Our service depots send out heavy right-angle drills with their accessories, and the cartons do not survive the vans and building sites.
We need a portable metal toolbox with a hinged lid and a carrying handle, one for each drill.

1. Volume: 30,000 boxes a year.
2. Contents: the drill and its accessories pack into a block 440 mm long, 140 mm deep and 150 mm high, weighing up to 20 kg. The block must lift straight out.
3. Outside size: no more than 560 mm long, 210 mm deep and 240 mm high when stored, with everything that sticks out included.
4. Empty mass: no more than 4.5 kg.
5. Carrying: one hand, often gloved. The handle in use must leave a clear opening of at least 90 by 25 mm.
6. Rough lifting: full boxes are snatched off truck beds. The box must take 500 N through its handle without opening or coming apart.
7. Closing: the lid must be held down without rattling on the road. It is opened and shut without tools, with no more than 60 N from a finger or thumb.
8. Opening: the lid opens at least 90 degrees and stays open unaided. The empty box must not fall over backwards when the lid is let go.
9. Locking: customers fit their own padlock, with a shackle of 6 to 7 mm. A locked box must stay shut even if its other fastenings are undone.
10. Shutting in a hurry: the lid must close fully, however the locking parts were left.
11. Environment: outdoor sites, rain and dust. Falling dust and drips must stay off the tool and the steel must not rust early, but the box need not be watertight.

**Design reasoning**

**What the box has to carry**

The contents weigh 200 N, but the snatch lift of 500 N sizes the parts. With the handle in the middle of the lid, that load runs from the floor up the walls, through the hinge at the rear and the fastenings in front, and into the lid. Each side takes 250 N. Handles on the body's ends would spare the lid, but they need two hands.

The block sets the least inside, and the limits set the most outside. I take 508 mm over the ends, 166 mm over the end caps' depth and 197 mm to the top of the lid's caps, with the seam at 150 mm.

**A shell of two wrappers and four caps**

A drawn tub would have no seams, but at 150 mm deep with 6.5 mm corners it is far beyond a single draw. A box folded from one blank leaves a gap at each bottom corner, where its folds meet. I choose a U-shaped wrapper for front, floor and back, closed by two shallow pans. The lid is built the same way. All are 1 mm DC01 steel.

The caps' rims lap the wrappers by 8 mm, enough for 4 mm spot welds made with an offset electrode. Each cap is symmetrical, so one piece serves both ends.

The body's front and ends step in by 4.4 mm and rise 8 mm behind the lid's edge. This locates the lid and sheds dust. The main edges there are hemmed to 3 mm thick, so that a hand does not meet raw sheet along them. Only the lid's front hem lands on the body; the rest stands 1.2 mm clear.

**Getting the lift out of a thin lid**

Each handle bracket pulls with 250 N through two rivets 25 mm apart. The bending moment across the lid is 125 N × 68.5 mm = 8.6 Nm. Even if 100 mm of plain sheet shared it, the stress would be 8,600 / 16.7 mm³ = 515 MPa, and the sheet would yield.

So a channel 22 mm wide and 12 mm high crosses the lid under each bracket. With the sheet above it, it has a section modulus of about 87 mm³, and the stress falls to about 100 MPa. Its tabs are welded to both skirts. The front skirt then carries the load out to the latches: 125 N × 154 mm / 353 mm³ = 55 MPa.

**A handle that lies down**

This grip, fixed upright, would reach 196 + 5 + 52 = 253 mm, over the limit. It therefore folds, and the box is 213 mm high in storage.

A 5.5 mm S355 rod runs through the polypropylene grip, and its ends turn inward as pivots. They are trapped under two pressed hoods. At 500 N, spread over a 90 mm hand, the middle of the rod alone would see 250 N × 24 mm / 16.3 mm³ = 370 MPa, a little over its yield of 355. The solid grip round it takes a share, but a slight set is possible. The rod must grow to 6 mm, for 6,000 / 21.2 mm³ = 283 MPa; that isn't drawn yet.

**Holding the lid down at both ends**

One central catch would leave about 250 mm of lid free on either side, and it would take the padlock's place. I use two draw latches, 198.5 mm either side of the middle.

Each lever pulls a 2.5 mm stainless wire loop over a hook on the lid. The loop is its own spring: it is 0.5 mm too short, which should give about 250 N, an estimate to be tested. That exceeds the 125 N that each latch carries in a snatch. With pieces at the slack end of their scatter it may be only about 90 N, and a snatch then lifts the lid slightly against the loops. The pieces' scatter must shrink until every loop keeps 125 N. The lever shuts 12 degrees past dead centre, so the pull keeps it shut. Lifted, it raises the loop's bar by nearly 6 mm, out of a hook 3.75 mm deep.

**A hinge that is also covered and stopped**

Two short hinges would put the rear 250 N into small patches of 1 mm sheet. A piano hinge 480 mm long spreads it to about 0.5 N/mm and keeps the long edge in line.

The rear skirt turns out over the knuckles as an eave. At 101 degrees this eave lands on the back wall and stops the lid. A stay would stop it more gently, but it adds a moving piece in the way of the contents.

**A hasp that should not prop the lid**

A slotted flap hangs from the lid and drops over an eye on the body. A slotted spring pin gives it friction, so it stays where it is put. If it is left down, its bent lip leads it over the body's edge and the eye's 30 degree ramp lifts it past.

**Making 30,000 a year**

- **Wrappers, stiffeners, latch pieces and hasp:** progressive dies. These want one thickness per piece, inside radii the sheet can follow, and holes clear of bends.
- **End caps:** drawn shallow, trimmed and hemmed, with rounded corners and a 3 mm edge radius.
- **Brackets:** blanked, pressed and then pierced, so that the holes stay true.
- **Loops and core:** bent wire and rod. The loop is formed to its finished shape and laid into open slots in the lever, because hard wire cannot be closed after fitting.
- **Lever pins:** cold headed.
- **Grip:** moulded over the core, with 3 degrees of draft. It is solid and cools slowly, but at about three minutes each the year takes some 1,500 hours in one cavity.

Latch bases, levers, hasp, eye and core are S355; brackets and keepers are DC01. Bought parts are the hinge, 14 semi-tubular 3 mm rivets and the 3 × 26 mm spring pin.

**Order of assembly**

1. Weld the eye, end caps and hinge to the body wrapper.
2. Weld the stiffeners, end caps and hasp leaf to the lid wrapper.
3. Join the lid to the hinge's free leaf with the lid open.
4. Powder coat the shell, with the hasp's bores masked. Plastic and plated pieces follow, since they should not go through the oven.
5. Slide the brackets over the handle's pivots and rivet them; rivet the keepers.
6. Lay each loop in its lever and stake the slots, pin the lever to its base, and rivet the base with the lever raised.
7. Hang the flap on its spring pin.

**Check against the brief**

1. **Volume:** met; every made piece suits press, wire, heading or moulding tools at 30,000 boxes.
2. **Contents:** met for the 440 × 140 × 150 mm block. The narrowest opening is 493 by 154 mm, with 169 mm of height under the stiffeners' lowest corners.
3. **Outside size:** met at 508 × 186 × 213 mm, over eye, eave and folded grip, within 560 × 210 × 240 mm.
4. **Mass:** met at 3.95 kg of the 4.5 allowed: shell 3.6, hinge 0.18, the rest under 0.2. The powder adds about 0.1.
5. **Hand room:** met. The hoods stand 10.6 mm high, so the grip's underside must lie at least 10.6 + 25 = 35.6 mm above the lid over the full 90 mm. With legs 12 mm shorter there would be 31 mm under the middle of the grip, and less than 21 mm above the hoods. As drawn, the underside lies 43 mm up in the middle and 37 mm at the ends of the 90 mm, which leaves 37 - 10.6 = 26 mm above the hoods. The grip still folds flat on the lid, but the longer legs bend more under a sideways pull.
6. **500 N lift:** to be tested; the lid's stresses worked out above lie below yield, but the handle's rod may take a slight set until it is thickened, and slack loops let the lid lift.
7. **Closing:** to be tested. I expect 15 to 19 N at the lever, and up to 33 N with pieces at the tight end of their scatter. At the slack end it may be only 6 to 7 N, a feeble snap. A shorter loop would cure that but would set the wire at the tight end, so the scatter has to come down. Even slack loops hold the lid against rattling with 2 × 90 = 180 N.
8. **Opening:** the angle is met at 101 degrees of the 90 needed, and the lid's weight, then behind the pin, keeps it open. Standing when empty is to be tested; I expect a push of only about 4 N at the lid's edge to tip the box. The falling lid's blow must be worked out; if it tips the box, the stop has to come nearer 90 degrees. On a full box, the eave lands just 8 mm from the pin, so a hard push on the open lid can bend it; its strength is still to be calculated, and a stay added if it is too weak.
9. **Locking:** met for the shackle, with a 7.5 mm eye. A locked lid with both latches open lifts about 1.6 mm and stops. The hasp will not resist a pry bar; whether it must is a question for the buyer.
10. **Shutting over the flap:** to be tested. So are the latches: a loop left leaning in over the body's edge may prop the lid, and would then need a stop on its lever.
11. **Environment:** to be tested. The shell has 70 µm of powder, the latches and brackets nickel. The hasp's pin is only oiled and should become stainless. At the corners, where no lip stands behind it, the 1.2 mm seam is open, so the lip must run on round them or a seal fill the gap.

design.py (build123d, millimetres) builds the pieces and their assembly, and ends with product, the parts list, where each made piece names the folder of its shop programs.

FILE: design.py
"""Portable steel toolbox with a flat lid, a folding handle, two draw latches and a padlock hasp."""
from functools import cache
from math import asin, atan2, cos, degrees, hypot, pi, radians, sin, tan

from build123d import *


# Shell
LENGTH, DEPTH, HEIGHT = 508, 166, 197  # over the end caps
SEAM = 150  # height of the joint between body and lid
T = 1  # the shell's sheet
CONTENTS, THUMB = 200, 60  # newtons
LID_R, FOOT_R = 15, 6.5  # outside corners of the end caps
RIM, CAP_R = 11, 3  # an end cap's rim, which laps the wrapper by two spot welds' width of 4, and the radius of its edge
RIM_LAND, BODY_SLANT, LID_SLANT = 3.5, 4, 3  # the rims' ends have a land, then slant away
SEAM_GAP, COAT = 1.2, 0.07  # only the lid's front hem lands on the body, the rest stands clear; the powder's thickness
HEM, HEM_R = 3.7, 0.5  # hems on the front and end edges of body and lid
LIP, STEP = 8, 4.4  # front wall and ends step in behind the lid's hems
END_STEP_W, END_STEP_Z, END_STEP_R, END_SLOPE = 152, 141.5, 12, 30  # the step in an end
END_LIP_W, END_LIP_FOOT, END_HEM_W, RELIEF = 132, 138, 144, 1.5  # its lip; the hem of a lid end; notches beside bends
HEM_H, LID_END_H = HEM_R + T, HEIGHT - SEAM - SEAM_GAP
WALL_Y, TOP_Z, WRAP_L = DEPTH / 2 - T, HEIGHT - T, LENGTH - 2 * CAP_R

# Piano hinge 32 x 1, welded inside the rear wall and skirt, its knuckles outward
HINGE_L, LEAF_W, HINGE_PIN, KNUCKLE_PITCH, KNUCKLE_PLAY, BORE_PLAY = 480, 16, 2.5, 20, 0.2, 0.06
KNUCKLE_R = HINGE_PIN / 2 + T
HINGE_Y = WALL_Y - 2 * T + KNUCKLE_R
HINGE_BAY, HINGE_GAP = HINGE_L + 1, 2.6  # the shell is cut back for the knuckles only, and is shut beyond them
EAVE_Z, EAVE_SLOPE, EAVE_L, EAVE_CORNER = 4.5, 10, 7.4, 3  # the skirt turns out over the knuckles, and lands on the rear wall as the lid's stop
EAVE_W = HINGE_BAY - 2 * RELIEF
LID_OPEN = 101  # no further, so that the empty box still stands

# Hardware
THICK, HEAVY = 1.21, 1.52  # 18 and 16 gauge
KEEPER_BEND, LATCH_R = 0.8, 1  # inside radii of the keeper; of base and lever
RIVET_D, RIVET_HOLE, RIVET_HEAD, RIVET_K, RIVET_BORE, RIVET_ROLL = 3, 3.2, 5.5, 0.9, 2.1, 4.5  # semi-tubular rivet 3
COATED_HOLE = 3.3  # for the same rivet, in sheet that is coated afterwards
PIN_HEAD, PIN_K, PIN_TAIL = 1.6, 1, 1.5  # a pin's head and peened tail in diameters, and their height

# Handle
PIVOT_H, PIVOT_D, PIVOT_L, PIVOT_X = 5.1, 7.6, 13, 42  # axis above the lid; the pivots, and where they end
GRIP_ROWS = [(58, 0, 90, 13, 10), (58, 12, 94, 12, 10.5), (56.5, 22.5, 106, 11.5, 11), (51.5, 33, 125, 11, 12.5), (42, 41.5, 150, 11.5, 14.5),
             (29, 45, 175, 12, 16), (14, 45, 180, 13, 17), (0, 45, 180, 14, 17)]  # x, y, heading, width, thickness; leaves 90 x 25 above the hoods
GRIP_DRAFT, GRIP_ROUND = 3, 0.33  # degrees; corner radius in thicknesses
HANDLE_REST = 4.55  # it lies on its thick middle
CORE_D, CORE_TIP, CORE_HEEL, CORE_KNEE, CORE_R = 5.5, 38.5, (60, 0), (52.5, 45), (6, 28)  # steel core
CORE_PIN_D, CORE_PIN_X = 1.8, 18  # holes left by the pins that hold the core's bow in the mould
BRACKET_X, BRACKET_PITCH, EAR_R = 44.5, 25, 6.3
HOOD_R, HOOD_MOUTH, HOOD_NOSE, NOSE_R, HOOD_FILLET = 4.3, 6.5, -2, 9, 2  # inside; from the rivets' line
BRACKET_TIP, BRACKET_WAIST, EAR_Y = -20, 9.5, BRACKET_PITCH / 2 + EAR_R
BRACKET_SIDE = [(HOOD_MOUTH, EAR_Y, EAR_R), (-EAR_R, EAR_Y, EAR_R), (-EAR_R, BRACKET_WAIST, 2), (BRACKET_TIP, 7.5, 7)]  # x, y, corner radius
BRACKET_HOLES = [(0, s * BRACKET_PITCH / 2) for s in (-1, 1)]
HANDLE_RIVETS = [(s * BRACKET_X, y) for s in (-1, 1) for _, y in BRACKET_HOLES]
STIFFENER_L, STIFFENER_W, STIFFENER_H = 132, 22, 12  # a channel across the lid under each bracket
TAB, TAB_R, TAB_Y, TAB_TOP, TAB_FOOT = 10, 2, WALL_Y - 3 * T, -13, -24  # its flanges run on to tabs, which are welded to both skirts
GUSSET_TOP = [(STIFFENER_L / 2, -3.5, 0.6), (74, -3.5, 2), (TAB_Y - 2, TAB_TOP, 1)]  # y, z, corner radius
GUSSET_FOOT = [(70, TAB_FOOT, 5), (54, -STIFFENER_H, 10)]

# Draw latch: y up the wall from the lever's pin, z out from the wall
LATCH_X, LATCH_Z, PIN_H, PIN_D, PIN_PLAY = 198.5, 142, 5, 2.5, 0.2
LEVER_W, LEVER_H, LEVER_TOP, LEVER_END, LEVER_FOOT = 12, 6.5, 3, -17, THICK - PIN_H  # about its pin; its foot lands on the base
LEVER_RUNS = [21, (-25, 2), 2, (50, 2.5), 4.5]
LEVER_NECK, NECK_Y, LIP_Y, LIP_END = 3.6, -18, -20.7, -26
NICK_W, LIP_NICK = 4, 0.8
LEVER_RAISED = 65
LUG_W = LEVER_W + 2 * THICK + 0.6  # two lugs are turned up out of the middle of the base, and the lever lies between them
LUG_TOP, LUG_END, LUG_H, LUG_R = 3.2, -5.5, 7.8, 2.5
LUG_ROOT, LUG_RELIEF = LUG_W / 2 + LATCH_R, 1.3
LUG_Y = -PIN_PLAY / 2  # the pin bears on the top of their holes
BASE_SIDE = [(18.5, 7, 3), (18.5, -14, 4), (14, -19, 4), (11, -34, 5)]  # x, y, corner radius
BASE_HOLES = [(0, -28.5), (-13.5, -2), (13.5, -2)]  # a rivet stands beside each lug
KEEPER_W, KEEPER_Y, KEEPER_H, KEEPER_R = 32, 15.5, 12, 3
HAT_W, HAT_H = 13, 7.4
SEAT, SEAT_W, SEAT_R = (19, 3.7), 3, 0.6  # where the middle of the loop's bar lies
KEEPER_HOLES = [(s * 11.5, 17.4) for s in (-1, 1)]
LOOP_D, LOOP_W, LOOP_R = 2.5, 24, 5  # spring wire, on its middle
LOOP_GAP, LOOP_HOOK = 2.6, 2  # its ends reach to the middle of the lever, hooked by so many degrees that they lie about square under the pull
LOOP_HOLE, LOOP_HOLE_D = (-8.5, -1.2), 3  # 12 degrees past dead centre when the lever is down
MOUTH, STAKE_R, STAKE_Y = 1.9, 0.7, 2.4  # the loop is laid into slots, whose mouths are staked shut from two dents
LEVER_SIDE = [(LEVER_TOP, LEVER_FOOT, 3), (LEVER_END, LEVER_FOOT, 1.5)]  # y, z, corner radius
CRANK = (LOOP_HOLE[0] + (LOOP_HOLE_D - LOOP_D) / 2, LOOP_HOLE[1])  # the loop's ends bear on the top of their holes
PRELOAD = 0.5  # the pieces scatter by 0.3; the loop is so much too short on the coated box, and pulls the lid down with about 250 N
LOOP_L = hypot(SEAT[0] - CRANK[0], SEAT[1] - PIN_H - CRANK[1]) + 2 * COAT - PIN_PLAY / 2 - PRELOAD
LEVER_OPEN = degrees(atan2(LEVER_H, LEVER_TOP) - asin(LEVER_FOOT / hypot(LEVER_H, LEVER_TOP)))  # its web meets the base

# Hasp: y up the wall from its pin, z out from the wall
HASP_Z, HASP_W, HASP_KNUCKLE, HASP_PLAY, HASP_NOTCH, HASP_R, CURL = 145, 26, 12.4, 0.5, 3.4, 2, 290
BORE, SPRING_WALL, SPRING_SLOT, SPRING_LEAD = 3, 0.3, 0.36, 0.6  # for a spring pin ISO 13337, whose friction holds the flap as it is set
SPRING_D = BORE + 0.08  # it is 3.3 to 3.5 when free, and is drawn a little into its bores
PAD_W, PAD_TOP, PAD_WING, PAD_H = 32, 21, 12.5, 13  # welded to the lid above its hem
JOGGLE, JOGGLE_ANGLE = 1.5, 30  # leaf and flap stand clear of the body
FLAP_L, FLAP_R, FLAP_SLOT = 27.5, 4, (4, -4, -24)  # slot: width, from, to
FLAP_LIP, FLAP_LIP_ANGLE, FLAP_LIP_R = 4.5, 40, 2  # the lip takes a finger, and leads the flap over the body's edge
HASP_H, HASP_RANGE = JOGGLE + T + BORE / 2, [-3, 183]  # the flap meets the front wall, and the lid's skirt
EYE_Z, EYE_H, EYE_R, EYE_HOLE = 129, 7.5, 6.3, 7.5  # for a padlock shackle of 6 to 7
EYE_RAMP = 30  # a flap that is left down rides out over it as the lid shuts
EYE_TOP = EYE_R / cos(radians(EYE_RAMP)) + EYE_H * tan(radians(EYE_RAMP))
EYE_NOSE = [(EYE_TOP, 0), (EYE_R * tan(radians(45 - EYE_RAMP / 2)), EYE_H + EYE_R, 6), (-EYE_R, EYE_H + EYE_R, 6)]  # y, z, corner radius
EYE_FOOT, EYE_SLOT = 14, (4, EYE_R + EYE_TOP + 0.8)  # welded inside the wall
EYE_SLOT_Z = EYE_Z + (EYE_TOP - EYE_R) / 2

# Sections of the bent pieces: a number is a straight, a pair a bend (degrees, inside radius)
BODY_RUNS = [HEM, (180, HEM_R), LIP - HEM_H - T, (-90, T), STEP - HEM_H - T, (90, HEM_R), SEAM - HEM_H - FOOT_R,
             (90, FOOT_R - 2 * T), DEPTH - 2 * FOOT_R, (90, FOOT_R - 2 * T), SEAM - FOOT_R]
LID_RUNS = [EAVE_L, (EAVE_SLOPE - 90, T), HEIGHT - LID_R - SEAM - EAVE_Z, (90, LID_R - 2 * T), DEPTH - 2 * LID_R, (90, LID_R - 2 * T),
            HEIGHT - LID_R - SEAM - HEM_H, (180, HEM_R), HEM]
KEEPER_EAR, HAT_SIDE = (KEEPER_W - HAT_W) / 2 - KEEPER_BEND, HAT_H - 2 * (KEEPER_BEND + THICK)
KEEPER_RUNS = [KEEPER_EAR, (90, KEEPER_BEND), HAT_SIDE, (-90, KEEPER_BEND), HAT_W - 2 * (KEEPER_BEND + THICK),
               (-90, KEEPER_BEND), HAT_SIDE, (90, KEEPER_BEND), KEEPER_EAR]
JOGGLE_RUN = (JOGGLE - 3 * T * (1 - cos(radians(JOGGLE_ANGLE)))) / sin(radians(JOGGLE_ANGLE))
PAD_RUNS = [PAD_H, (-JOGGLE_ANGLE, T), JOGGLE_RUN, (JOGGLE_ANGLE, T),
            PAD_TOP - PAD_H - 3 * T * sin(radians(JOGGLE_ANGLE)) - JOGGLE_RUN * cos(radians(JOGGLE_ANGLE)), (-CURL, BORE / 2)]
FLAP_RUNS = [FLAP_LIP, (FLAP_LIP_ANGLE, FLAP_LIP_R), FLAP_L, (CURL, BORE / 2)]
EYE_RUNS = [EYE_FOOT, (90, HEAVY), T + EYE_H + EYE_R - HEAVY]
STIFFENER_RUNS = [STIFFENER_H - 2 * T, (90, T), STIFFENER_W - 4 * T, (90, T), STIFFENER_H - 2 * T]
TAB_RUNS = [(-90, T), TAB]

RIVET_PLACES = [(s * LATCH_X + x, LATCH_Z + y) for holes in (BASE_HOLES, KEEPER_HOLES) for s in (-1, 1) for x, y in holes]
BODY_HOLES, LID_HOLES = RIVET_PLACES[:6], RIVET_PLACES[6:]
FRONT, REAR = Plane.XZ.offset(WALL_Y), Plane.XZ.offset(-WALL_Y)
ON = (Align.CENTER, Align.CENTER, Align.MIN)


def bent(t, start, heading, runs):
    """The section of a bent sheet: one face follows the runs, and the metal lies to its left."""
    with BuildSketch() as section:
        with BuildLine():
            ends = []
            for side in (0, t):
                way = Vector(1, 0).rotate(Axis.Z, heading)
                at = first = Vector(start) + way.rotate(Axis.Z, 90) * side
                for run in runs:
                    if isinstance(run, tuple):
                        edge = JernArc(at, way, run[1] + (t - side if run[0] > 0 else side), run[0])
                    else:
                        edge = Line(at, at + way * run)
                    at, way = edge @ 1, edge % 1
                ends.append((first, at))
            for pair in zip(*ends):
                Line(*pair)
        make_face()
    return section.sketch


def bent_about(t, at, heading, runs, first):
    """The same, placed by the point where the run numbered first begins."""
    back = [(-run[0], run[1]) if isinstance(run, tuple) else run for run in runs[first - 1::-1]]
    return bent(t, at, heading, runs[first:]) + bent(t, Vector(at) + Vector(0, t).rotate(Axis.Z, heading), heading + 180, back)


def outline(corners):
    """A polygon of (x, y) or (x, y, corner radius)."""
    with BuildSketch() as shape:
        with BuildLine():
            Polyline([c[:2] for c in corners], close=True)
        make_face()
        for x, y, r in (c for c in corners if len(c) == 3):
            fillet(shape.vertices().sort_by_distance((x, y, 0))[0], r)
    return shape.sketch


def both_sides(corners):
    """The corners, and back along their mirror image about x = 0."""
    return corners + [(-c[0], *c[1:]) for c in reversed(corners) if c[0]]


def make_body_wrapper():
    with BuildPart() as body:
        with BuildSketch(Plane.YZ):
            add(bent(T, (STEP + 2 * HEM_H - WALL_Y, SEAM + LIP - HEM_H - HEM), 90, BODY_RUNS))
        extrude(amount=WRAP_L / 2, both=True)
        with BuildSketch(FRONT):
            with Locations(*BODY_HOLES):
                Circle(COATED_HOLE / 2)
            with Locations((-HEAVY / 2, EYE_SLOT_Z)):
                RectangleRounded(*EYE_SLOT, T / 2)
        extrude(amount=-T, mode=Mode.SUBTRACT)
        with BuildSketch(REAR):
            with Locations((0, SEAM)):
                RectangleRounded(HINGE_BAY, 2 * HINGE_GAP, T / 2)
        extrude(amount=T, mode=Mode.SUBTRACT)
    return body.part


def make_lid_wrapper():
    with BuildPart() as lid:
        with BuildSketch(Plane.YZ):
            add(bent(T, (WALL_Y, SEAM + SEAM_GAP), 90, [LID_RUNS[2] + EAVE_Z - SEAM_GAP, *LID_RUNS[3:]]))
        extrude(amount=WRAP_L / 2, both=True)
        with BuildSketch(REAR):
            with Locations((0, SEAM)):
                Rectangle(HINGE_BAY, 2 * EAVE_Z)
            with Locations(*[(s * (EAVE_W + RELIEF) / 2, SEAM + EAVE_Z) for s in (-1, 1)]):
                Circle(RELIEF / 2)
        extrude(amount=T, mode=Mode.SUBTRACT)
        with BuildSketch(Plane.YZ):
            add(bent_about(T, (WALL_Y, SEAM + EAVE_Z), 90, LID_RUNS[:3], 2))
        extrude(amount=EAVE_W / 2, both=True)
        chamfer(lid.edges().filter_by(lambda e: e.length < 2 * T).group_by(Axis.Y)[-1], EAVE_CORNER)
        for face, holes in ((FRONT, LID_HOLES), (Plane.XY.offset(TOP_Z), HANDLE_RIVETS)):
            with BuildSketch(face):
                with Locations(*holes):
                    Circle(COATED_HOLE / 2)
            extrude(amount=-T, mode=Mode.SUBTRACT)
    return lid.part


@cache
def pan(height, corner, stepped):
    """The outside and the inside of an end cap as drawn, before it is trimmed: face on z = 0, open edge toward +y."""
    with BuildPart() as form:
        with BuildSketch():
            add(outline(both_sides([(DEPTH / 2, 0, corner), (DEPTH / 2, height + 4 * RIM)])))
        extrude(amount=2 * RIM, dir=(0, 0, 1))
        fillet(form.edges().group_by(Axis.Z)[0].sort_by(Axis.Y)[:-1], CAP_R)
        if stepped:
            with BuildSketch():
                with Locations((0, END_STEP_Z + 4 * RIM)):
                    RectangleRounded(END_STEP_W, 8 * RIM, END_STEP_R)
            extrude(amount=STEP, taper=90 - END_SLOPE, mode=Mode.SUBTRACT)
            inner = form.edges().filter_by(lambda e: abs(e.center().X) < DEPTH / 2 - 2 * CAP_R and CAP_R < e.center().Y < height + 3 * RIM)
            fillet(inner.filter_by(Plane.XY), CAP_R)
    return form.part, offset(form.part, -T, kind=Kind.INTERSECTION)


def end_cap(height, corner, slant, edge, step, hemmed):
    """A drawn pan, trimmed to its rim and along the corners of its open edge; the middle of that edge is then hemmed inward."""
    outside, inside = pan(height, corner, bool(step))
    hem_x, hem_y = edge[-1]
    with BuildPart() as cap:
        add(outside)
        add(inside, mode=Mode.SUBTRACT)
        with BuildSketch(Plane.XY.offset(-1)):
            add(outline(both_sides([(DEPTH, -1), (DEPTH, height), *edge])))
        extrude(amount=RIM + 1, dir=(0, 0, 1), mode=Mode.INTERSECT)
        with BuildSketch(*[Plane.YZ.offset(s * DEPTH / 2) for s in (-1, 1)]):
            add(outline([(height, RIM_LAND), (height, RIM), (height - slant, RIM)]))
        extrude(amount=CAP_R, both=True, mode=Mode.SUBTRACT)
        with BuildSketch(Plane.YZ):
            add(bent(T, (hem_y, step), 0, [(180, HEM_R), HEM] if hemmed else [pi * (HEM_R + T / 2) + HEM]))
        extrude(amount=hem_x, both=True)
    return cap.part


def make_body_end(hemmed=True):
    return end_cap(SEAM, FOOT_R, BODY_SLANT, [(END_LIP_FOOT / 2, SEAM, 2), (END_LIP_W / 2, SEAM + LIP - HEM_H)], STEP, hemmed)


def make_lid_end(hemmed=True):
    x, y = END_HEM_W / 2, LID_END_H - HEM_H
    edge = [(x + RELIEF, LID_END_H, 1), (x + RELIEF, y - T, T / 2), (x, y - T, T / 2), (x, y)]
    return end_cap(LID_END_H, LID_R, LID_SLANT, edge, 0, hemmed)


def make_hinge_leaf(fixed):
    """A leaf of the bought hinge, about its pin; the pin is pinched in the fixed one."""
    side = 1 if fixed else -1
    with BuildPart() as leaf:
        with BuildSketch(Plane.YZ):
            Circle(KNUCKLE_R)
            with Locations((side * LEAF_W / 2, T / 2 - KNUCKLE_R)):
                Rectangle(LEAF_W, T)
        extrude(amount=HINGE_L / 2, both=True)
        with Locations((side * KNUCKLE_PITCH / 2, 0)):
            with GridLocations(2 * KNUCKLE_PITCH, 0, HINGE_L // KNUCKLE_PITCH // 2, 1):
                Box(KNUCKLE_PITCH + KNUCKLE_PLAY, 2 * HINGE_GAP, LEAF_W, mode=Mode.SUBTRACT)
        with BuildSketch(Plane.YZ):
            Circle((HINGE_PIN if fixed else HINGE_PIN + BORE_PLAY) / 2)
        extrude(amount=HINGE_L / 2, both=True, mode=Mode.ADD if fixed else Mode.SUBTRACT)
    return leaf.part


def make_lever_pin(peened=True):
    """A headed pin along z, its grip centred on the origin; the tail is peened after fitting."""
    with BuildPart() as pin:
        Cylinder(PIN_D / 2, LUG_W)
        with Locations((0, 0, LUG_W / 2)):
            Cylinder(PIN_HEAD * PIN_D / 2, PIN_K, align=ON)
        with Locations(Plane.XY.offset(-LUG_W / 2).rotated((180, 0, 0))):
            Cylinder(*((PIN_TAIL * PIN_D / 2, PIN_K) if peened else (PIN_D / 2, PIN_K * PIN_TAIL**2)), align=ON)
        if peened:
            fillet(pin.edges().group_by(Axis.Z)[0], PIN_K / 3)
        fillet(pin.edges().group_by(Axis.Z)[-1], PIN_K / 3)
    return pin.part


def make_hasp_pin():
    """A slotted spring pin, as it lies in its bores."""
    with BuildPart() as pin:
        Cylinder(SPRING_D / 2, HASP_W)
        chamfer(pin.edges().filter_by(GeomType.CIRCLE), SPRING_LEAD, SPRING_WALL / 2)
        Hole(SPRING_D / 2 - SPRING_WALL)
        with Locations((0, -BORE / 2)):
            Box(SPRING_SLOT, BORE, HASP_W, mode=Mode.SUBTRACT)
    return pin.part


def core_corners():
    return both_sides([(CORE_TIP, 0), (*CORE_HEEL, CORE_R[0]), (*CORE_KNEE, CORE_R[1])])


def wire_form(d, corners):
    """Wire bent along corners of (x, y, radius)."""
    with BuildPart() as form:
        with BuildLine() as path:
            FilletPolyline([c[:2] for c in corners], radius=[c[2] for c in corners[1:-1]])
        with BuildSketch(Plane(path.line @ 0, z_dir=path.line % 0)):
            Circle(d / 2)
        sweep()
    return form.part


@cache
def make_handle_core():
    return wire_form(CORE_D, core_corners())


@cache
def grip_half():
    """The grip above its parting plane, without the core's room."""
    rows = GRIP_ROWS + [(-x, y, 360 - a, w, h) for x, y, a, w, h in GRIP_ROWS[-2::-1]]
    with BuildPart() as half:
        for x, y, a, w, h in rows:
            with BuildSketch(Plane((x, y, 0), x_dir=(-sin(radians(a)), cos(radians(a)), 0), z_dir=(cos(radians(a)), sin(radians(a)), 0))):
                add(outline(both_sides([(w / 2, 0), ((w - h * tan(radians(GRIP_DRAFT))) / 2, h / 2, GRIP_ROUND * h)])))
        loft()
        for side in (-1, 1):
            heel = half.faces().filter_by(Plane.XZ).sort_by_distance((side * LENGTH, 0, 0))[0]
            revolve(heel, Axis.X, 90)
        with BuildSketch():
            with Locations(*[(s * (PIVOT_X + PIVOT_L / 2), PIVOT_D / 4) for s in (-1, 1)]):
                Rectangle(PIVOT_L, PIVOT_D / 2)
        revolve(axis=Axis.X, revolution_arc=180)
        with BuildSketch():
            with Locations(*[(s * CORE_PIN_X, CORE_KNEE[1]) for s in (-1, 1)]):
                Circle(CORE_PIN_D / 2)
        extrude(amount=2 * CORE_D, taper=-1, mode=Mode.SUBTRACT)
    return half.part


def make_grip():
    with BuildPart() as grip:
        add(grip_half())
        mirror(about=Plane.XY)
        add(make_handle_core(), mode=Mode.SUBTRACT)
    return grip.part


@cache
def hood(grow):
    """All that lies under a bracket's inside (grow = 0) or outside (grow = THICK) as pressed."""
    r, foot = HOOD_R + grow, -1
    with BuildPart() as form:
        with BuildSketch(Plane.YZ.offset(HOOD_NOSE)) as arch:
            with BuildLine():
                Polyline((r, PIVOT_H), (r, foot), (-r, foot), (-r, PIVOT_H))
                ThreePointArc((r, PIVOT_H), (0, PIVOT_H + r), (-r, PIVOT_H))
            make_face()
        extrude(amount=BRACKET_PITCH - HOOD_NOSE, dir=(1, 0, 0))
        revolve(arch.sketch, Axis((HOOD_NOSE, 0, PIVOT_H - NOSE_R), (0, -1, 0)), 90)
        with Locations((BRACKET_PITCH, 0, grow)):
            Box(3 * BRACKET_PITCH, 3 * BRACKET_PITCH, BRACKET_PITCH, align=(Align.MAX, Align.CENTER, Align.MAX))
        root = form.edges().filter_by(lambda e: abs(e.center().Z - grow) < 0.01 and abs(e.center().Y) < 2 * r and e.center().X > BRACKET_TIP)
        fillet(root, HOOD_FILLET + THICK - grow)
    return form.part

def make_bracket():
    with BuildPart() as bracket:
        add(hood(THICK))
        add(hood(0), mode=Mode.SUBTRACT)
        with BuildSketch():
            add(outline(BRACKET_SIDE + [(x, -y, r) for x, y, r in reversed(BRACKET_SIDE)]))
            with Locations(*BRACKET_HOLES):
                Circle(RIVET_HOLE / 2, mode=Mode.SUBTRACT)
        extrude(amount=BRACKET_PITCH, both=True, mode=Mode.INTERSECT)
    return bracket.part

def make_stiffener():
    with BuildPart() as channel:
        with BuildSketch(Plane.XZ):
            add(bent(T, (STIFFENER_W / 2, -STIFFENER_H), 90, STIFFENER_RUNS))
        extrude(amount=STIFFENER_L / 2, both=True)
        with BuildSketch(Plane.YZ.offset(STIFFENER_W / 2)):
            add(outline([(0, -2 * T), (STIFFENER_L / 2, -2 * T), *GUSSET_TOP, (TAB_Y, TAB_TOP), (TAB_Y, TAB_FOOT), *GUSSET_FOOT, (0, -STIFFENER_H)]))
        extrude(amount=T, dir=(-1, 0, 0))
        with BuildSketch(Plane.XY.offset(TAB_FOOT)):
            add(bent(T, (STIFFENER_W / 2, TAB_Y), 90, TAB_RUNS))
        extrude(amount=TAB_TOP - TAB_FOOT, dir=(0, 0, 1))
        fillet(channel.edges().filter_by(Axis.Y).group_by(Axis.X)[-1], TAB_R)
        mirror(about=Plane.XZ)
        mirror(about=Plane.YZ)
        with Locations(*BRACKET_HOLES):
            Hole(COATED_HOLE / 2)
    return channel.part


def make_latch_base():
    with BuildPart() as base:
        with BuildSketch(Plane.XZ.offset(-LUG_TOP)):
            add(bent(THICK, (LUG_W / 2 - THICK, LUG_H), -90, [LUG_H - LATCH_R - THICK, (90, LATCH_R)]))
        extrude(amount=LUG_TOP - LUG_END, dir=(0, -1, 0))
        fillet(base.edges().filter_by(Axis.X).group_by(Axis.Z)[-1], LUG_R)
        with Locations(Location((0, LUG_Y, PIN_H), (0, 90, 0))):
            Cylinder((PIN_D + PIN_PLAY) / 2, 2 * LUG_W, mode=Mode.SUBTRACT)
        mirror(about=Plane.YZ)
        with BuildSketch():
            add(outline(both_sides(BASE_SIDE)))
            with Locations((0, (LUG_TOP + LUG_END) / 2)):
                Rectangle(2 * LUG_ROOT, LUG_TOP - LUG_END, mode=Mode.SUBTRACT)
            with Locations((0, LUG_TOP + LUG_RELIEF / 2), (0, LUG_END - LUG_RELIEF / 2)):
                SlotCenterToCenter(2 * LUG_ROOT, LUG_RELIEF, mode=Mode.SUBTRACT)
            with Locations(*BASE_HOLES):
                Circle(RIVET_HOLE / 2, mode=Mode.SUBTRACT)
        extrude(amount=THICK, dir=(0, 0, 1))
    return base.part


def make_lever(staked=True):
    leg = PIN_H + LEVER_H - LATCH_R - THICK
    with BuildPart() as lever:
        with BuildSketch(Plane.XZ):
            add(bent(THICK, (LEVER_W / 2, -PIN_H), 90, [leg, (90, LATCH_R), LEVER_W - 2 * (LATCH_R + THICK), (90, LATCH_R), leg]))
        extrude(amount=-LEVER_END, both=True)
        with BuildSketch(Plane.YZ):
            add(outline([(LEVER_TOP, LEVER_H), *LEVER_SIDE, (LEVER_END, LEVER_H)]))
            Circle((PIN_D + PIN_PLAY) / 2, mode=Mode.SUBTRACT)
            with Locations(LOOP_HOLE):
                Circle(LOOP_HOLE_D / 2, mode=Mode.SUBTRACT)
                Rectangle(MOUTH if staked else LOOP_HOLE_D, PIN_H, align=(Align.CENTER, Align.MAX), mode=Mode.SUBTRACT)
            if staked:
                with Locations(*[(LOOP_HOLE[0] + s * STAKE_Y, LEVER_FOOT) for s in (-1, 1)]):
                    Circle(STAKE_R, mode=Mode.SUBTRACT)
        extrude(amount=LEVER_W, both=True, mode=Mode.INTERSECT)
        with BuildPart():  # the finger lip
            with BuildSketch(Plane((0, 0, 0), x_dir=(0, -1, 0), z_dir=(-1, 0, 0))):
                add(bent(THICK, (-LEVER_TOP, LEVER_H - THICK), 0, LEVER_RUNS))
            extrude(amount=LEVER_W, both=True)
            with BuildSketch():
                add(outline(both_sides([(LEVER_NECK, 0), (LEVER_NECK, NECK_Y), (LEVER_W / 2, LIP_Y, 2),
                                        (LEVER_W / 2, LIP_END, 2), (NICK_W / 2, LIP_END, 2), (0, LIP_END + LIP_NICK)])))
            extrude(amount=LEVER_W, both=True, mode=Mode.INTERSECT)
    return lever.part


def loop_corners():
    """The loop hangs toward -y from its ends."""
    on_end = lambda x: (x, (x - (LEVER_W - THICK) / 2) * tan(radians(LOOP_HOOK)))
    return both_sides([on_end(LOOP_GAP / 2), (*on_end(LOOP_W / 2), LOOP_R), (LOOP_W / 2, -LOOP_L, LOOP_R)])


def make_loop():
    return wire_form(LOOP_D, loop_corners())


def make_keeper():
    with BuildPart() as keeper:
        with BuildSketch(Plane.XZ.offset(-KEEPER_Y)):
            add(bent(THICK, (-KEEPER_W / 2, 0), 0, KEEPER_RUNS))
        extrude(amount=KEEPER_H / 2, both=True)
        with BuildSketch():
            with Locations((0, KEEPER_Y)):
                RectangleRounded(KEEPER_W, KEEPER_H, KEEPER_R)
            with Locations(*KEEPER_HOLES):
                Circle(RIVET_HOLE / 2, mode=Mode.SUBTRACT)
        extrude(amount=HAT_H, mode=Mode.INTERSECT)
        with BuildSketch(Plane.YZ):
            with Locations((SEAT[0] - LOOP_D / 2 + KEEPER_H / 2, SEAT[1])):
                RectangleRounded(KEEPER_H, SEAT_W, SEAT_R)
        extrude(amount=HAT_W, both=True, mode=Mode.SUBTRACT)
    return keeper.part


def make_hasp_leaf():
    inner = HASP_KNUCKLE / 2 + HASP_PLAY
    with BuildPart() as leaf:
        with BuildSketch(Plane.YZ):
            add(bent(T, (PAD_TOP, T), 180, PAD_RUNS))
        extrude(amount=PAD_W / 2, both=True)
        with BuildSketch():
            add(outline(both_sides([(PAD_W / 2, PAD_TOP, HASP_R), (PAD_W / 2, PAD_TOP - PAD_WING, HASP_R), (HASP_W / 2, PAD_TOP - PAD_WING, 0.5),
                                    (HASP_W / 2, -HASP_NOTCH), (inner, -HASP_NOTCH), (inner, HASP_NOTCH, 0.5)])))
        extrude(amount=PAD_H, both=True, mode=Mode.INTERSECT)
    return leaf.part


def make_hasp_flap():
    with BuildPart() as flap:
        with BuildSketch(Plane.YZ):
            add(bent_about(T, (-FLAP_L, -BORE / 2 - T), 0, FLAP_RUNS, 2))
        extrude(amount=HASP_W / 2, both=True)
        fillet(flap.edges().filter_by(lambda e: e.length < 2 * T).group_by(Axis.Y)[0], FLAP_R)
        with BuildSketch():
            add(outline(both_sides([(HASP_KNUCKLE / 2, HASP_NOTCH), (HASP_KNUCKLE / 2, -HASP_NOTCH, 0.5), (HASP_W / 2, -HASP_NOTCH, HASP_R),
                                    (HASP_W / 2, -2 * FLAP_L)])))
            with Locations((0, (FLAP_SLOT[1] + FLAP_SLOT[2]) / 2)):
                SlotOverall(FLAP_SLOT[1] - FLAP_SLOT[2], FLAP_SLOT[0], rotation=90, mode=Mode.SUBTRACT)
        extrude(amount=HASP_W, both=True, mode=Mode.INTERSECT)
    return flap.part


def make_padlock_eye():
    with BuildPart() as eye:
        with BuildSketch(Plane.XZ):
            add(bent(HEAVY, (-EYE_FOOT - 1.5 * HEAVY, -T - HEAVY), 0, EYE_RUNS))
        extrude(amount=EYE_FOOT, both=True)
        with BuildSketch(Plane.YZ):
            add(outline([(EYE_TOP, -EYE_FOOT), *EYE_NOSE, (-EYE_R, -EYE_FOOT)]))
            with Locations((0, EYE_H)):
                Circle(EYE_HOLE / 2, mode=Mode.SUBTRACT)
        extrude(amount=2 * EYE_FOOT, both=True, mode=Mode.INTERSECT)
    return eye.part


def make_rivet(grip):
    """A semi-tubular rivet as set: head on z = 0, its end rolled over below the grip."""
    roll = (RIVET_ROLL - RIVET_BORE) / 2
    with BuildPart() as rivet:
        with BuildSketch(Plane.XZ):
            with BuildLine():
                Polyline((0, RIVET_K), (0, -grip / 2), (RIVET_BORE / 2, -grip / 2 - 0.3), (RIVET_BORE / 2, -grip))
                ThreePointArc((RIVET_BORE / 2, -grip), (RIVET_BORE / 2 + roll / 2, -grip - roll / 2), (RIVET_ROLL / 2, -grip))
                Polyline((RIVET_ROLL / 2, -grip), (RIVET_D / 2, -grip), (RIVET_D / 2, 0), (RIVET_HEAD / 2, 0), (RIVET_HEAD / 2, RIVET_K / 4))
                TangentArc((0, RIVET_K), (RIVET_HEAD / 2, RIVET_K / 4), tangent=(1, 0))
            make_face()
        revolve(axis=Axis.Z)
    return rivet.part


def crank(lever):
    """Where the loop's pivot lies (up from the pin, out from the wall) with the lever so many degrees open."""
    at = Vector(CRANK).rotate(Axis.Z, -lever)
    return at.X, PIN_H + at.Y


def hooked(lever):
    """The loop's angle on the lever that puts its bar over the keeper's seat."""
    return 180 - degrees(asin((SEAT[1] - crank(lever)[1]) / LOOP_L)) - lever


if __name__ == "__main__":
    wall = lambda x, z, out=0: Location((x, -WALL_Y - out, z), (90, 0, 0))
    across = Rot(0, 90, 0)
    latches = [(-LATCH_X, 0), (LATCH_X, LEVER_RAISED)]
    body_end, lid_end, bracket, stiffener = make_body_end(), make_lid_end(), make_bracket(), make_stiffener()
    base, lever, lever_pin, loop, keeper = make_latch_base(), make_lever(), make_lever_pin(), make_loop(), make_keeper()
    latch_rivet, handle_rivet = make_rivet(THICK + T), make_rivet(THICK + 2 * T)
    hinge = Location((0, HINGE_Y, SEAM), (-90, 0, 0))
    handle = Location((0, 0, TOP_Z + PIVOT_H), (HANDLE_REST, 0, 0))
    assembly = Compound(children=[
        make_body_wrapper(),  # Body wrapper-1
        *[Plane((s * LENGTH / 2, 0, 0), (0, -s, 0), (-s, 0, 0)).location * body_end for s in (-1, 1)],  # Body end
        make_lid_wrapper(),  # Lid wrapper-1
        *[Plane((s * LENGTH / 2, 0, HEIGHT), (0, s, 0), (-s, 0, 0)).location * lid_end for s in (-1, 1)],  # Lid end
        hinge * make_hinge_leaf(True),  # Hinge fixed leaf-1
        hinge * make_hinge_leaf(False),  # Hinge moving leaf-1
        *[Pos(s * BRACKET_X, 0, TOP_Z - T) * stiffener for s in (-1, 1)],  # Stiffener
        handle * make_handle_core(),  # Handle core-1
        handle * make_grip(),  # Grip-1
        *[Location((s * BRACKET_X, 0, TOP_Z), 90 - s * 90) * bracket for s in (-1, 1)],  # Bracket
        *[Pos(x, y, TOP_Z + THICK) * handle_rivet for x, y in HANDLE_RIVETS],  # Handle rivet
        *[wall(x, LATCH_Z) * base for x, _ in latches],  # Latch base
        *[wall(x, LATCH_Z, PIN_H) * Rot(-a, 0, 0) * lever for x, a in latches],  # Lever
        *[wall(x, LATCH_Z, PIN_H) * across * lever_pin for x, _ in latches],  # Lever pin
        *[wall(x, LATCH_Z) * Pos(0, *crank(a)) * loop for x, a in latches],  # Loop
        *[wall(x, LATCH_Z) * keeper for x, _ in latches],  # Keeper
        *[wall(x, z, THICK) * latch_rivet for x, z in RIVET_PLACES],  # Latch rivet
        wall(0, HASP_Z) * make_hasp_leaf(),  # Hasp leaf-1
        wall(0, HASP_Z, HASP_H) * make_hasp_flap(),  # Hasp flap-1
        wall(0, HASP_Z, HASP_H) * across * make_hasp_pin(),  # Hasp pin-1
        wall(0, EYE_Z) * make_padlock_eye(),  # Padlock eye-1
    ])

    RED, BRIGHT = "#a01820 paint", "nickel"
    made = lambda name, finish, material="steel DC01", **more: {name: {"folder": name.lower().replace(" ", "_"), "material": material, "finish": finish, **more}}
    copies = lambda name, *numbers: [f"{name}-{n}" for n in numbers]
    rivet = lambda size, grip: {"bought": f"semi-tubular rivet {size}, oval head, steel, grips {grip}", "material": "zinc steel",
                                "finish": "zinc steel", "grams": 0.3, "set": True}
    leaf = lambda grams: {"bought": f"piano hinge 32 x 1, {HINGE_L} long, plain steel, undrilled", "material": "steel DC01", "finish": RED, "grams": grams}
    hinge_on = lambda name, on, at, **more: {"name": name, "type": "hinge", "on": on, "moves": name, "at": at, "axis": [-1, 0, 0], **more}
    put = lambda names, way, travel: {"put": names, "from": way, "travel": travel}
    latched = lambda a: {"left lever": a, "right lever": a - LEVER_RAISED, "left loop": hooked(a), "right loop": hooked(a) + LEVER_RAISED}
    WIRE_STEEL, STRONG = "cold-heading steel C10C", "structural steel S355"
    SIDES = list(zip((1, 2), ("left", "right"), latches))
    UP, LEFT, RIGHT, OUT, BACK = [0, 0, 1], [-1, 0, 0], [1, 0, 0], [0, -1, 0], [0, 1, 0]

    product = {
        "name": "Steel toolbox",
        "yearly": 30000,
        "pieces": {
            **made("Body wrapper", RED), **made("Body end", RED), **made("Padlock eye", RED, STRONG),
            **made("Lid wrapper", RED), **made("Lid end", RED), **made("Stiffener", RED),
            "Hinge fixed leaf": leaf(100), "Hinge moving leaf": leaf(82),
            **made("Hasp leaf", RED, STRONG), **made("Hasp flap", RED, STRONG),
            "Hasp pin": {"bought": f"slotted spring pin ISO 13337 {BORE} x {HASP_W}, light duty, 3.5 kN", "material": "spring steel",
                         "finish": "oiled spring steel", "grams": 0.5, "flexible": True},
            **made("Handle core", "zinc steel", STRONG), **made("Grip", "black plastic", "PP"), **made("Bracket", BRIGHT),
            **made("Latch base", BRIGHT, STRONG), **made("Lever", BRIGHT, STRONG, set=True), **made("Keeper", BRIGHT),
            **made("Lever pin", BRIGHT, WIRE_STEEL, set=True), **made("Loop", "stainless steel", "stainless spring steel 301"),
            "Latch rivet": rivet("3 x 4", 2.2), "Handle rivet": rivet("3 x 5", 3.2),
        },
        "bodies": {
            "body": ["Body wrapper-1"],
            "lid": ["Lid wrapper-1", "Hinge moving leaf-1", "Hasp leaf-1", "Hasp pin-1", *copies("Stiffener", 1, 2), *copies("Lid end", 1, 2), *copies("Bracket", 1, 2),
                    *copies("Keeper", 1, 2), *copies("Handle rivet", 1, 2, 3, 4), *copies("Latch rivet", 7, 8, 9, 10)],
            "handle": ["Grip-1", "Handle core-1"],
            "hasp": ["Hasp flap-1"],
            **{f"{side} lever": [f"Lever-{n}"] for n, side, _ in SIDES},
            **{f"{side} loop": [f"Loop-{n}"] for n, side, _ in SIDES},
        },
        "joins": [
            # spot welds, before the powder coat; on the caps' rims they are 4 across, made with an offset electrode
            *[[c, "Body wrapper-1", "weld"] for c in (*copies("Body end", 1, 2), "Hinge fixed leaf-1", "Padlock eye-1")],
            *[[c, "Lid wrapper-1", "weld"] for c in (*copies("Lid end", 1, 2), *copies("Stiffener", 1, 2), "Hinge moving leaf-1", "Hasp leaf-1")],
            ["Grip-1", "Handle core-1", "overmould"], ["Hasp pin-1", "Hasp leaf-1", "press"],
            *[[f"Lever pin-{n}", f"Latch base-{n}", "stake"] for n in (1, 2)],
            *[[c, "Body wrapper-1", "stake"] for c in copies("Latch rivet", *range(1, 7))],
            *[[c, "Lid wrapper-1", "stake"] for c in copies("Latch rivet", *range(7, 11))],
            *[[f"Handle rivet-{n}", f"Stiffener-{(n + 1) // 2}", "stake"] for n in (1, 2, 3, 4)],
        ],
        "joints": [
            # the hasp is lifted off its eye, and stays up; past upright, the lid's weight keeps it on its stop
            hinge_on("lid", "body", [0, HINGE_Y, SEAM], range=[0, LID_OPEN], after={"hasp": 70}, holds_by="hand"),
            hinge_on("handle", "lid", [0, 0, TOP_Z + PIVOT_H], axis=RIGHT, range=[0, 180 - 2 * HANDLE_REST], holds_by="hand"),
            hinge_on("hasp", "lid", [0, -WALL_Y - HASP_H, HASP_Z], range=HASP_RANGE, holds_by=["Hasp pin-1", "Hasp flap-1"]),
            # unhooked, a lever swings freely; hooked, the loop's pull past dead centre holds it shut
            *[hinge_on(f"{side} lever", "body", [x, -WALL_Y - PIN_H, LATCH_Z], range=[-a, LEVER_OPEN - a], after={f"{side} loop": a},
                       holds_by="posed" if a else "hand") for _, side, (x, a) in SIDES],
            *[hinge_on(f"{side} loop", f"{side} lever", [x, -WALL_Y - crank(a)[1], LATCH_Z + crank(a)[0]], slack=True) for _, side, (x, a) in SIDES],
        ],
        "stops": [
            *[{"joint": "lid", "at": a, "between": ["Lid wrapper-1", "Body wrapper-1"]} for a in (0, LID_OPEN)],
            *[{"joint": "hasp", "at": a, "between": ["Hasp flap-1", c]} for a, c in zip(HASP_RANGE, ("Body wrapper-1", "Lid wrapper-1"))],
            *[{"joint": "handle", "at": a, "between": ["Grip-1", "Lid wrapper-1"]} for a in (0, 180 - 2 * HANDLE_REST)],
            *[{"joint": f"{side} lever", "at": end - a, "between": [f"Lever-{n}", f"Latch base-{n}"]} for n, side, (_, a) in SIDES for end in (0, LEVER_OPEN)],
        ],
        "order": [
            {"put": ["Body wrapper-1"]},
            put(["Padlock eye-1"], BACK, 30), put(["Body end-1"], LEFT, 20), put(["Body end-2"], RIGHT, 20),
            put(["Hinge fixed leaf-1", "Hinge moving leaf-1"], OUT, 30),
            {"group": "lid", "steps": [
                {"put": ["Lid wrapper-1"]},
                put(["Stiffener-1"], LEFT, LENGTH / 2), put(["Stiffener-2"], RIGHT, LENGTH / 2),  # pinned through the rivet holes for welding
                put(["Lid end-1"], LEFT, 20), put(["Lid end-2"], RIGHT, 20), put(["Hasp leaf-1"], OUT, 20)]},
            put(["@lid"], UP, 60),  # the shell is coated now; this weld and the rivets are made with the lid open
            {"group": "handle", "steps": [
                {"put": ["Handle core-1"]}, put(["Grip-1"], UP, 20),
                put(["Bracket-1"], RIGHT, 20), put(["Bracket-2"], LEFT, 20)]},
            put(["@handle"], UP, 30), put(copies("Handle rivet", 1, 2, 3, 4), UP, 20),  # set with the handle raised
            put(copies("Keeper", 1, 2), OUT, 20), put(copies("Latch rivet", 7, 8, 9, 10), OUT, 20),
            *[step for n, _, (_, a) in SIDES for step in (
                {"group": f"latch {n}", "steps": [
                    {"put": [f"Latch base-{n}"]},
                    {"group": f"lever {n}", "steps": [{"put": [f"Loop-{n}"]}, put([f"Lever-{n}"], [0, -cos(radians(a)), sin(radians(a))], 20)]},
                    put([f"@lever {n}"], OUT, 30), put([f"Lever pin-{n}"], RIGHT, 40)]},
                put([f"@latch {n}"], OUT, 30))],
            put(copies("Latch rivet", *range(1, 7)), OUT, 40),  # set with the levers raised
            put(["Hasp flap-1"], OUT, 30), put(["Hasp pin-1"], RIGHT, 40),
        ],
        "carries": [{"on": ["Body wrapper-1"], "newtons": CONTENTS}],
        "spec": {"size": [LENGTH, None, None], "grams": 3950, "loads": [
            # the box is carried latched, so that loops and keepers take half of this past the hinge
            *[{"on": c, "newtons": CONTENTS / 2, "way": UP} for c in copies("Bracket", 1, 2)],
            {"joint": "left lever", "newtons": THUMB}]},
        "show": [
            {"move": {"hasp": 70}, "seconds": 0.4},
            {"move": {"lid": LID_OPEN}, "seconds": 1.3},
            {"move": {"lid": 0}, "seconds": 1.2},
            {"move": {"hasp": 0, **latched(90)}, "seconds": 1.2},
            *[{"move": latched(a), "seconds": 0.15, "steady": True} for a in range(75, -1, -15)],
            {"move": {"handle": 90 - HANDLE_REST}, "seconds": 1},
        ],
    }
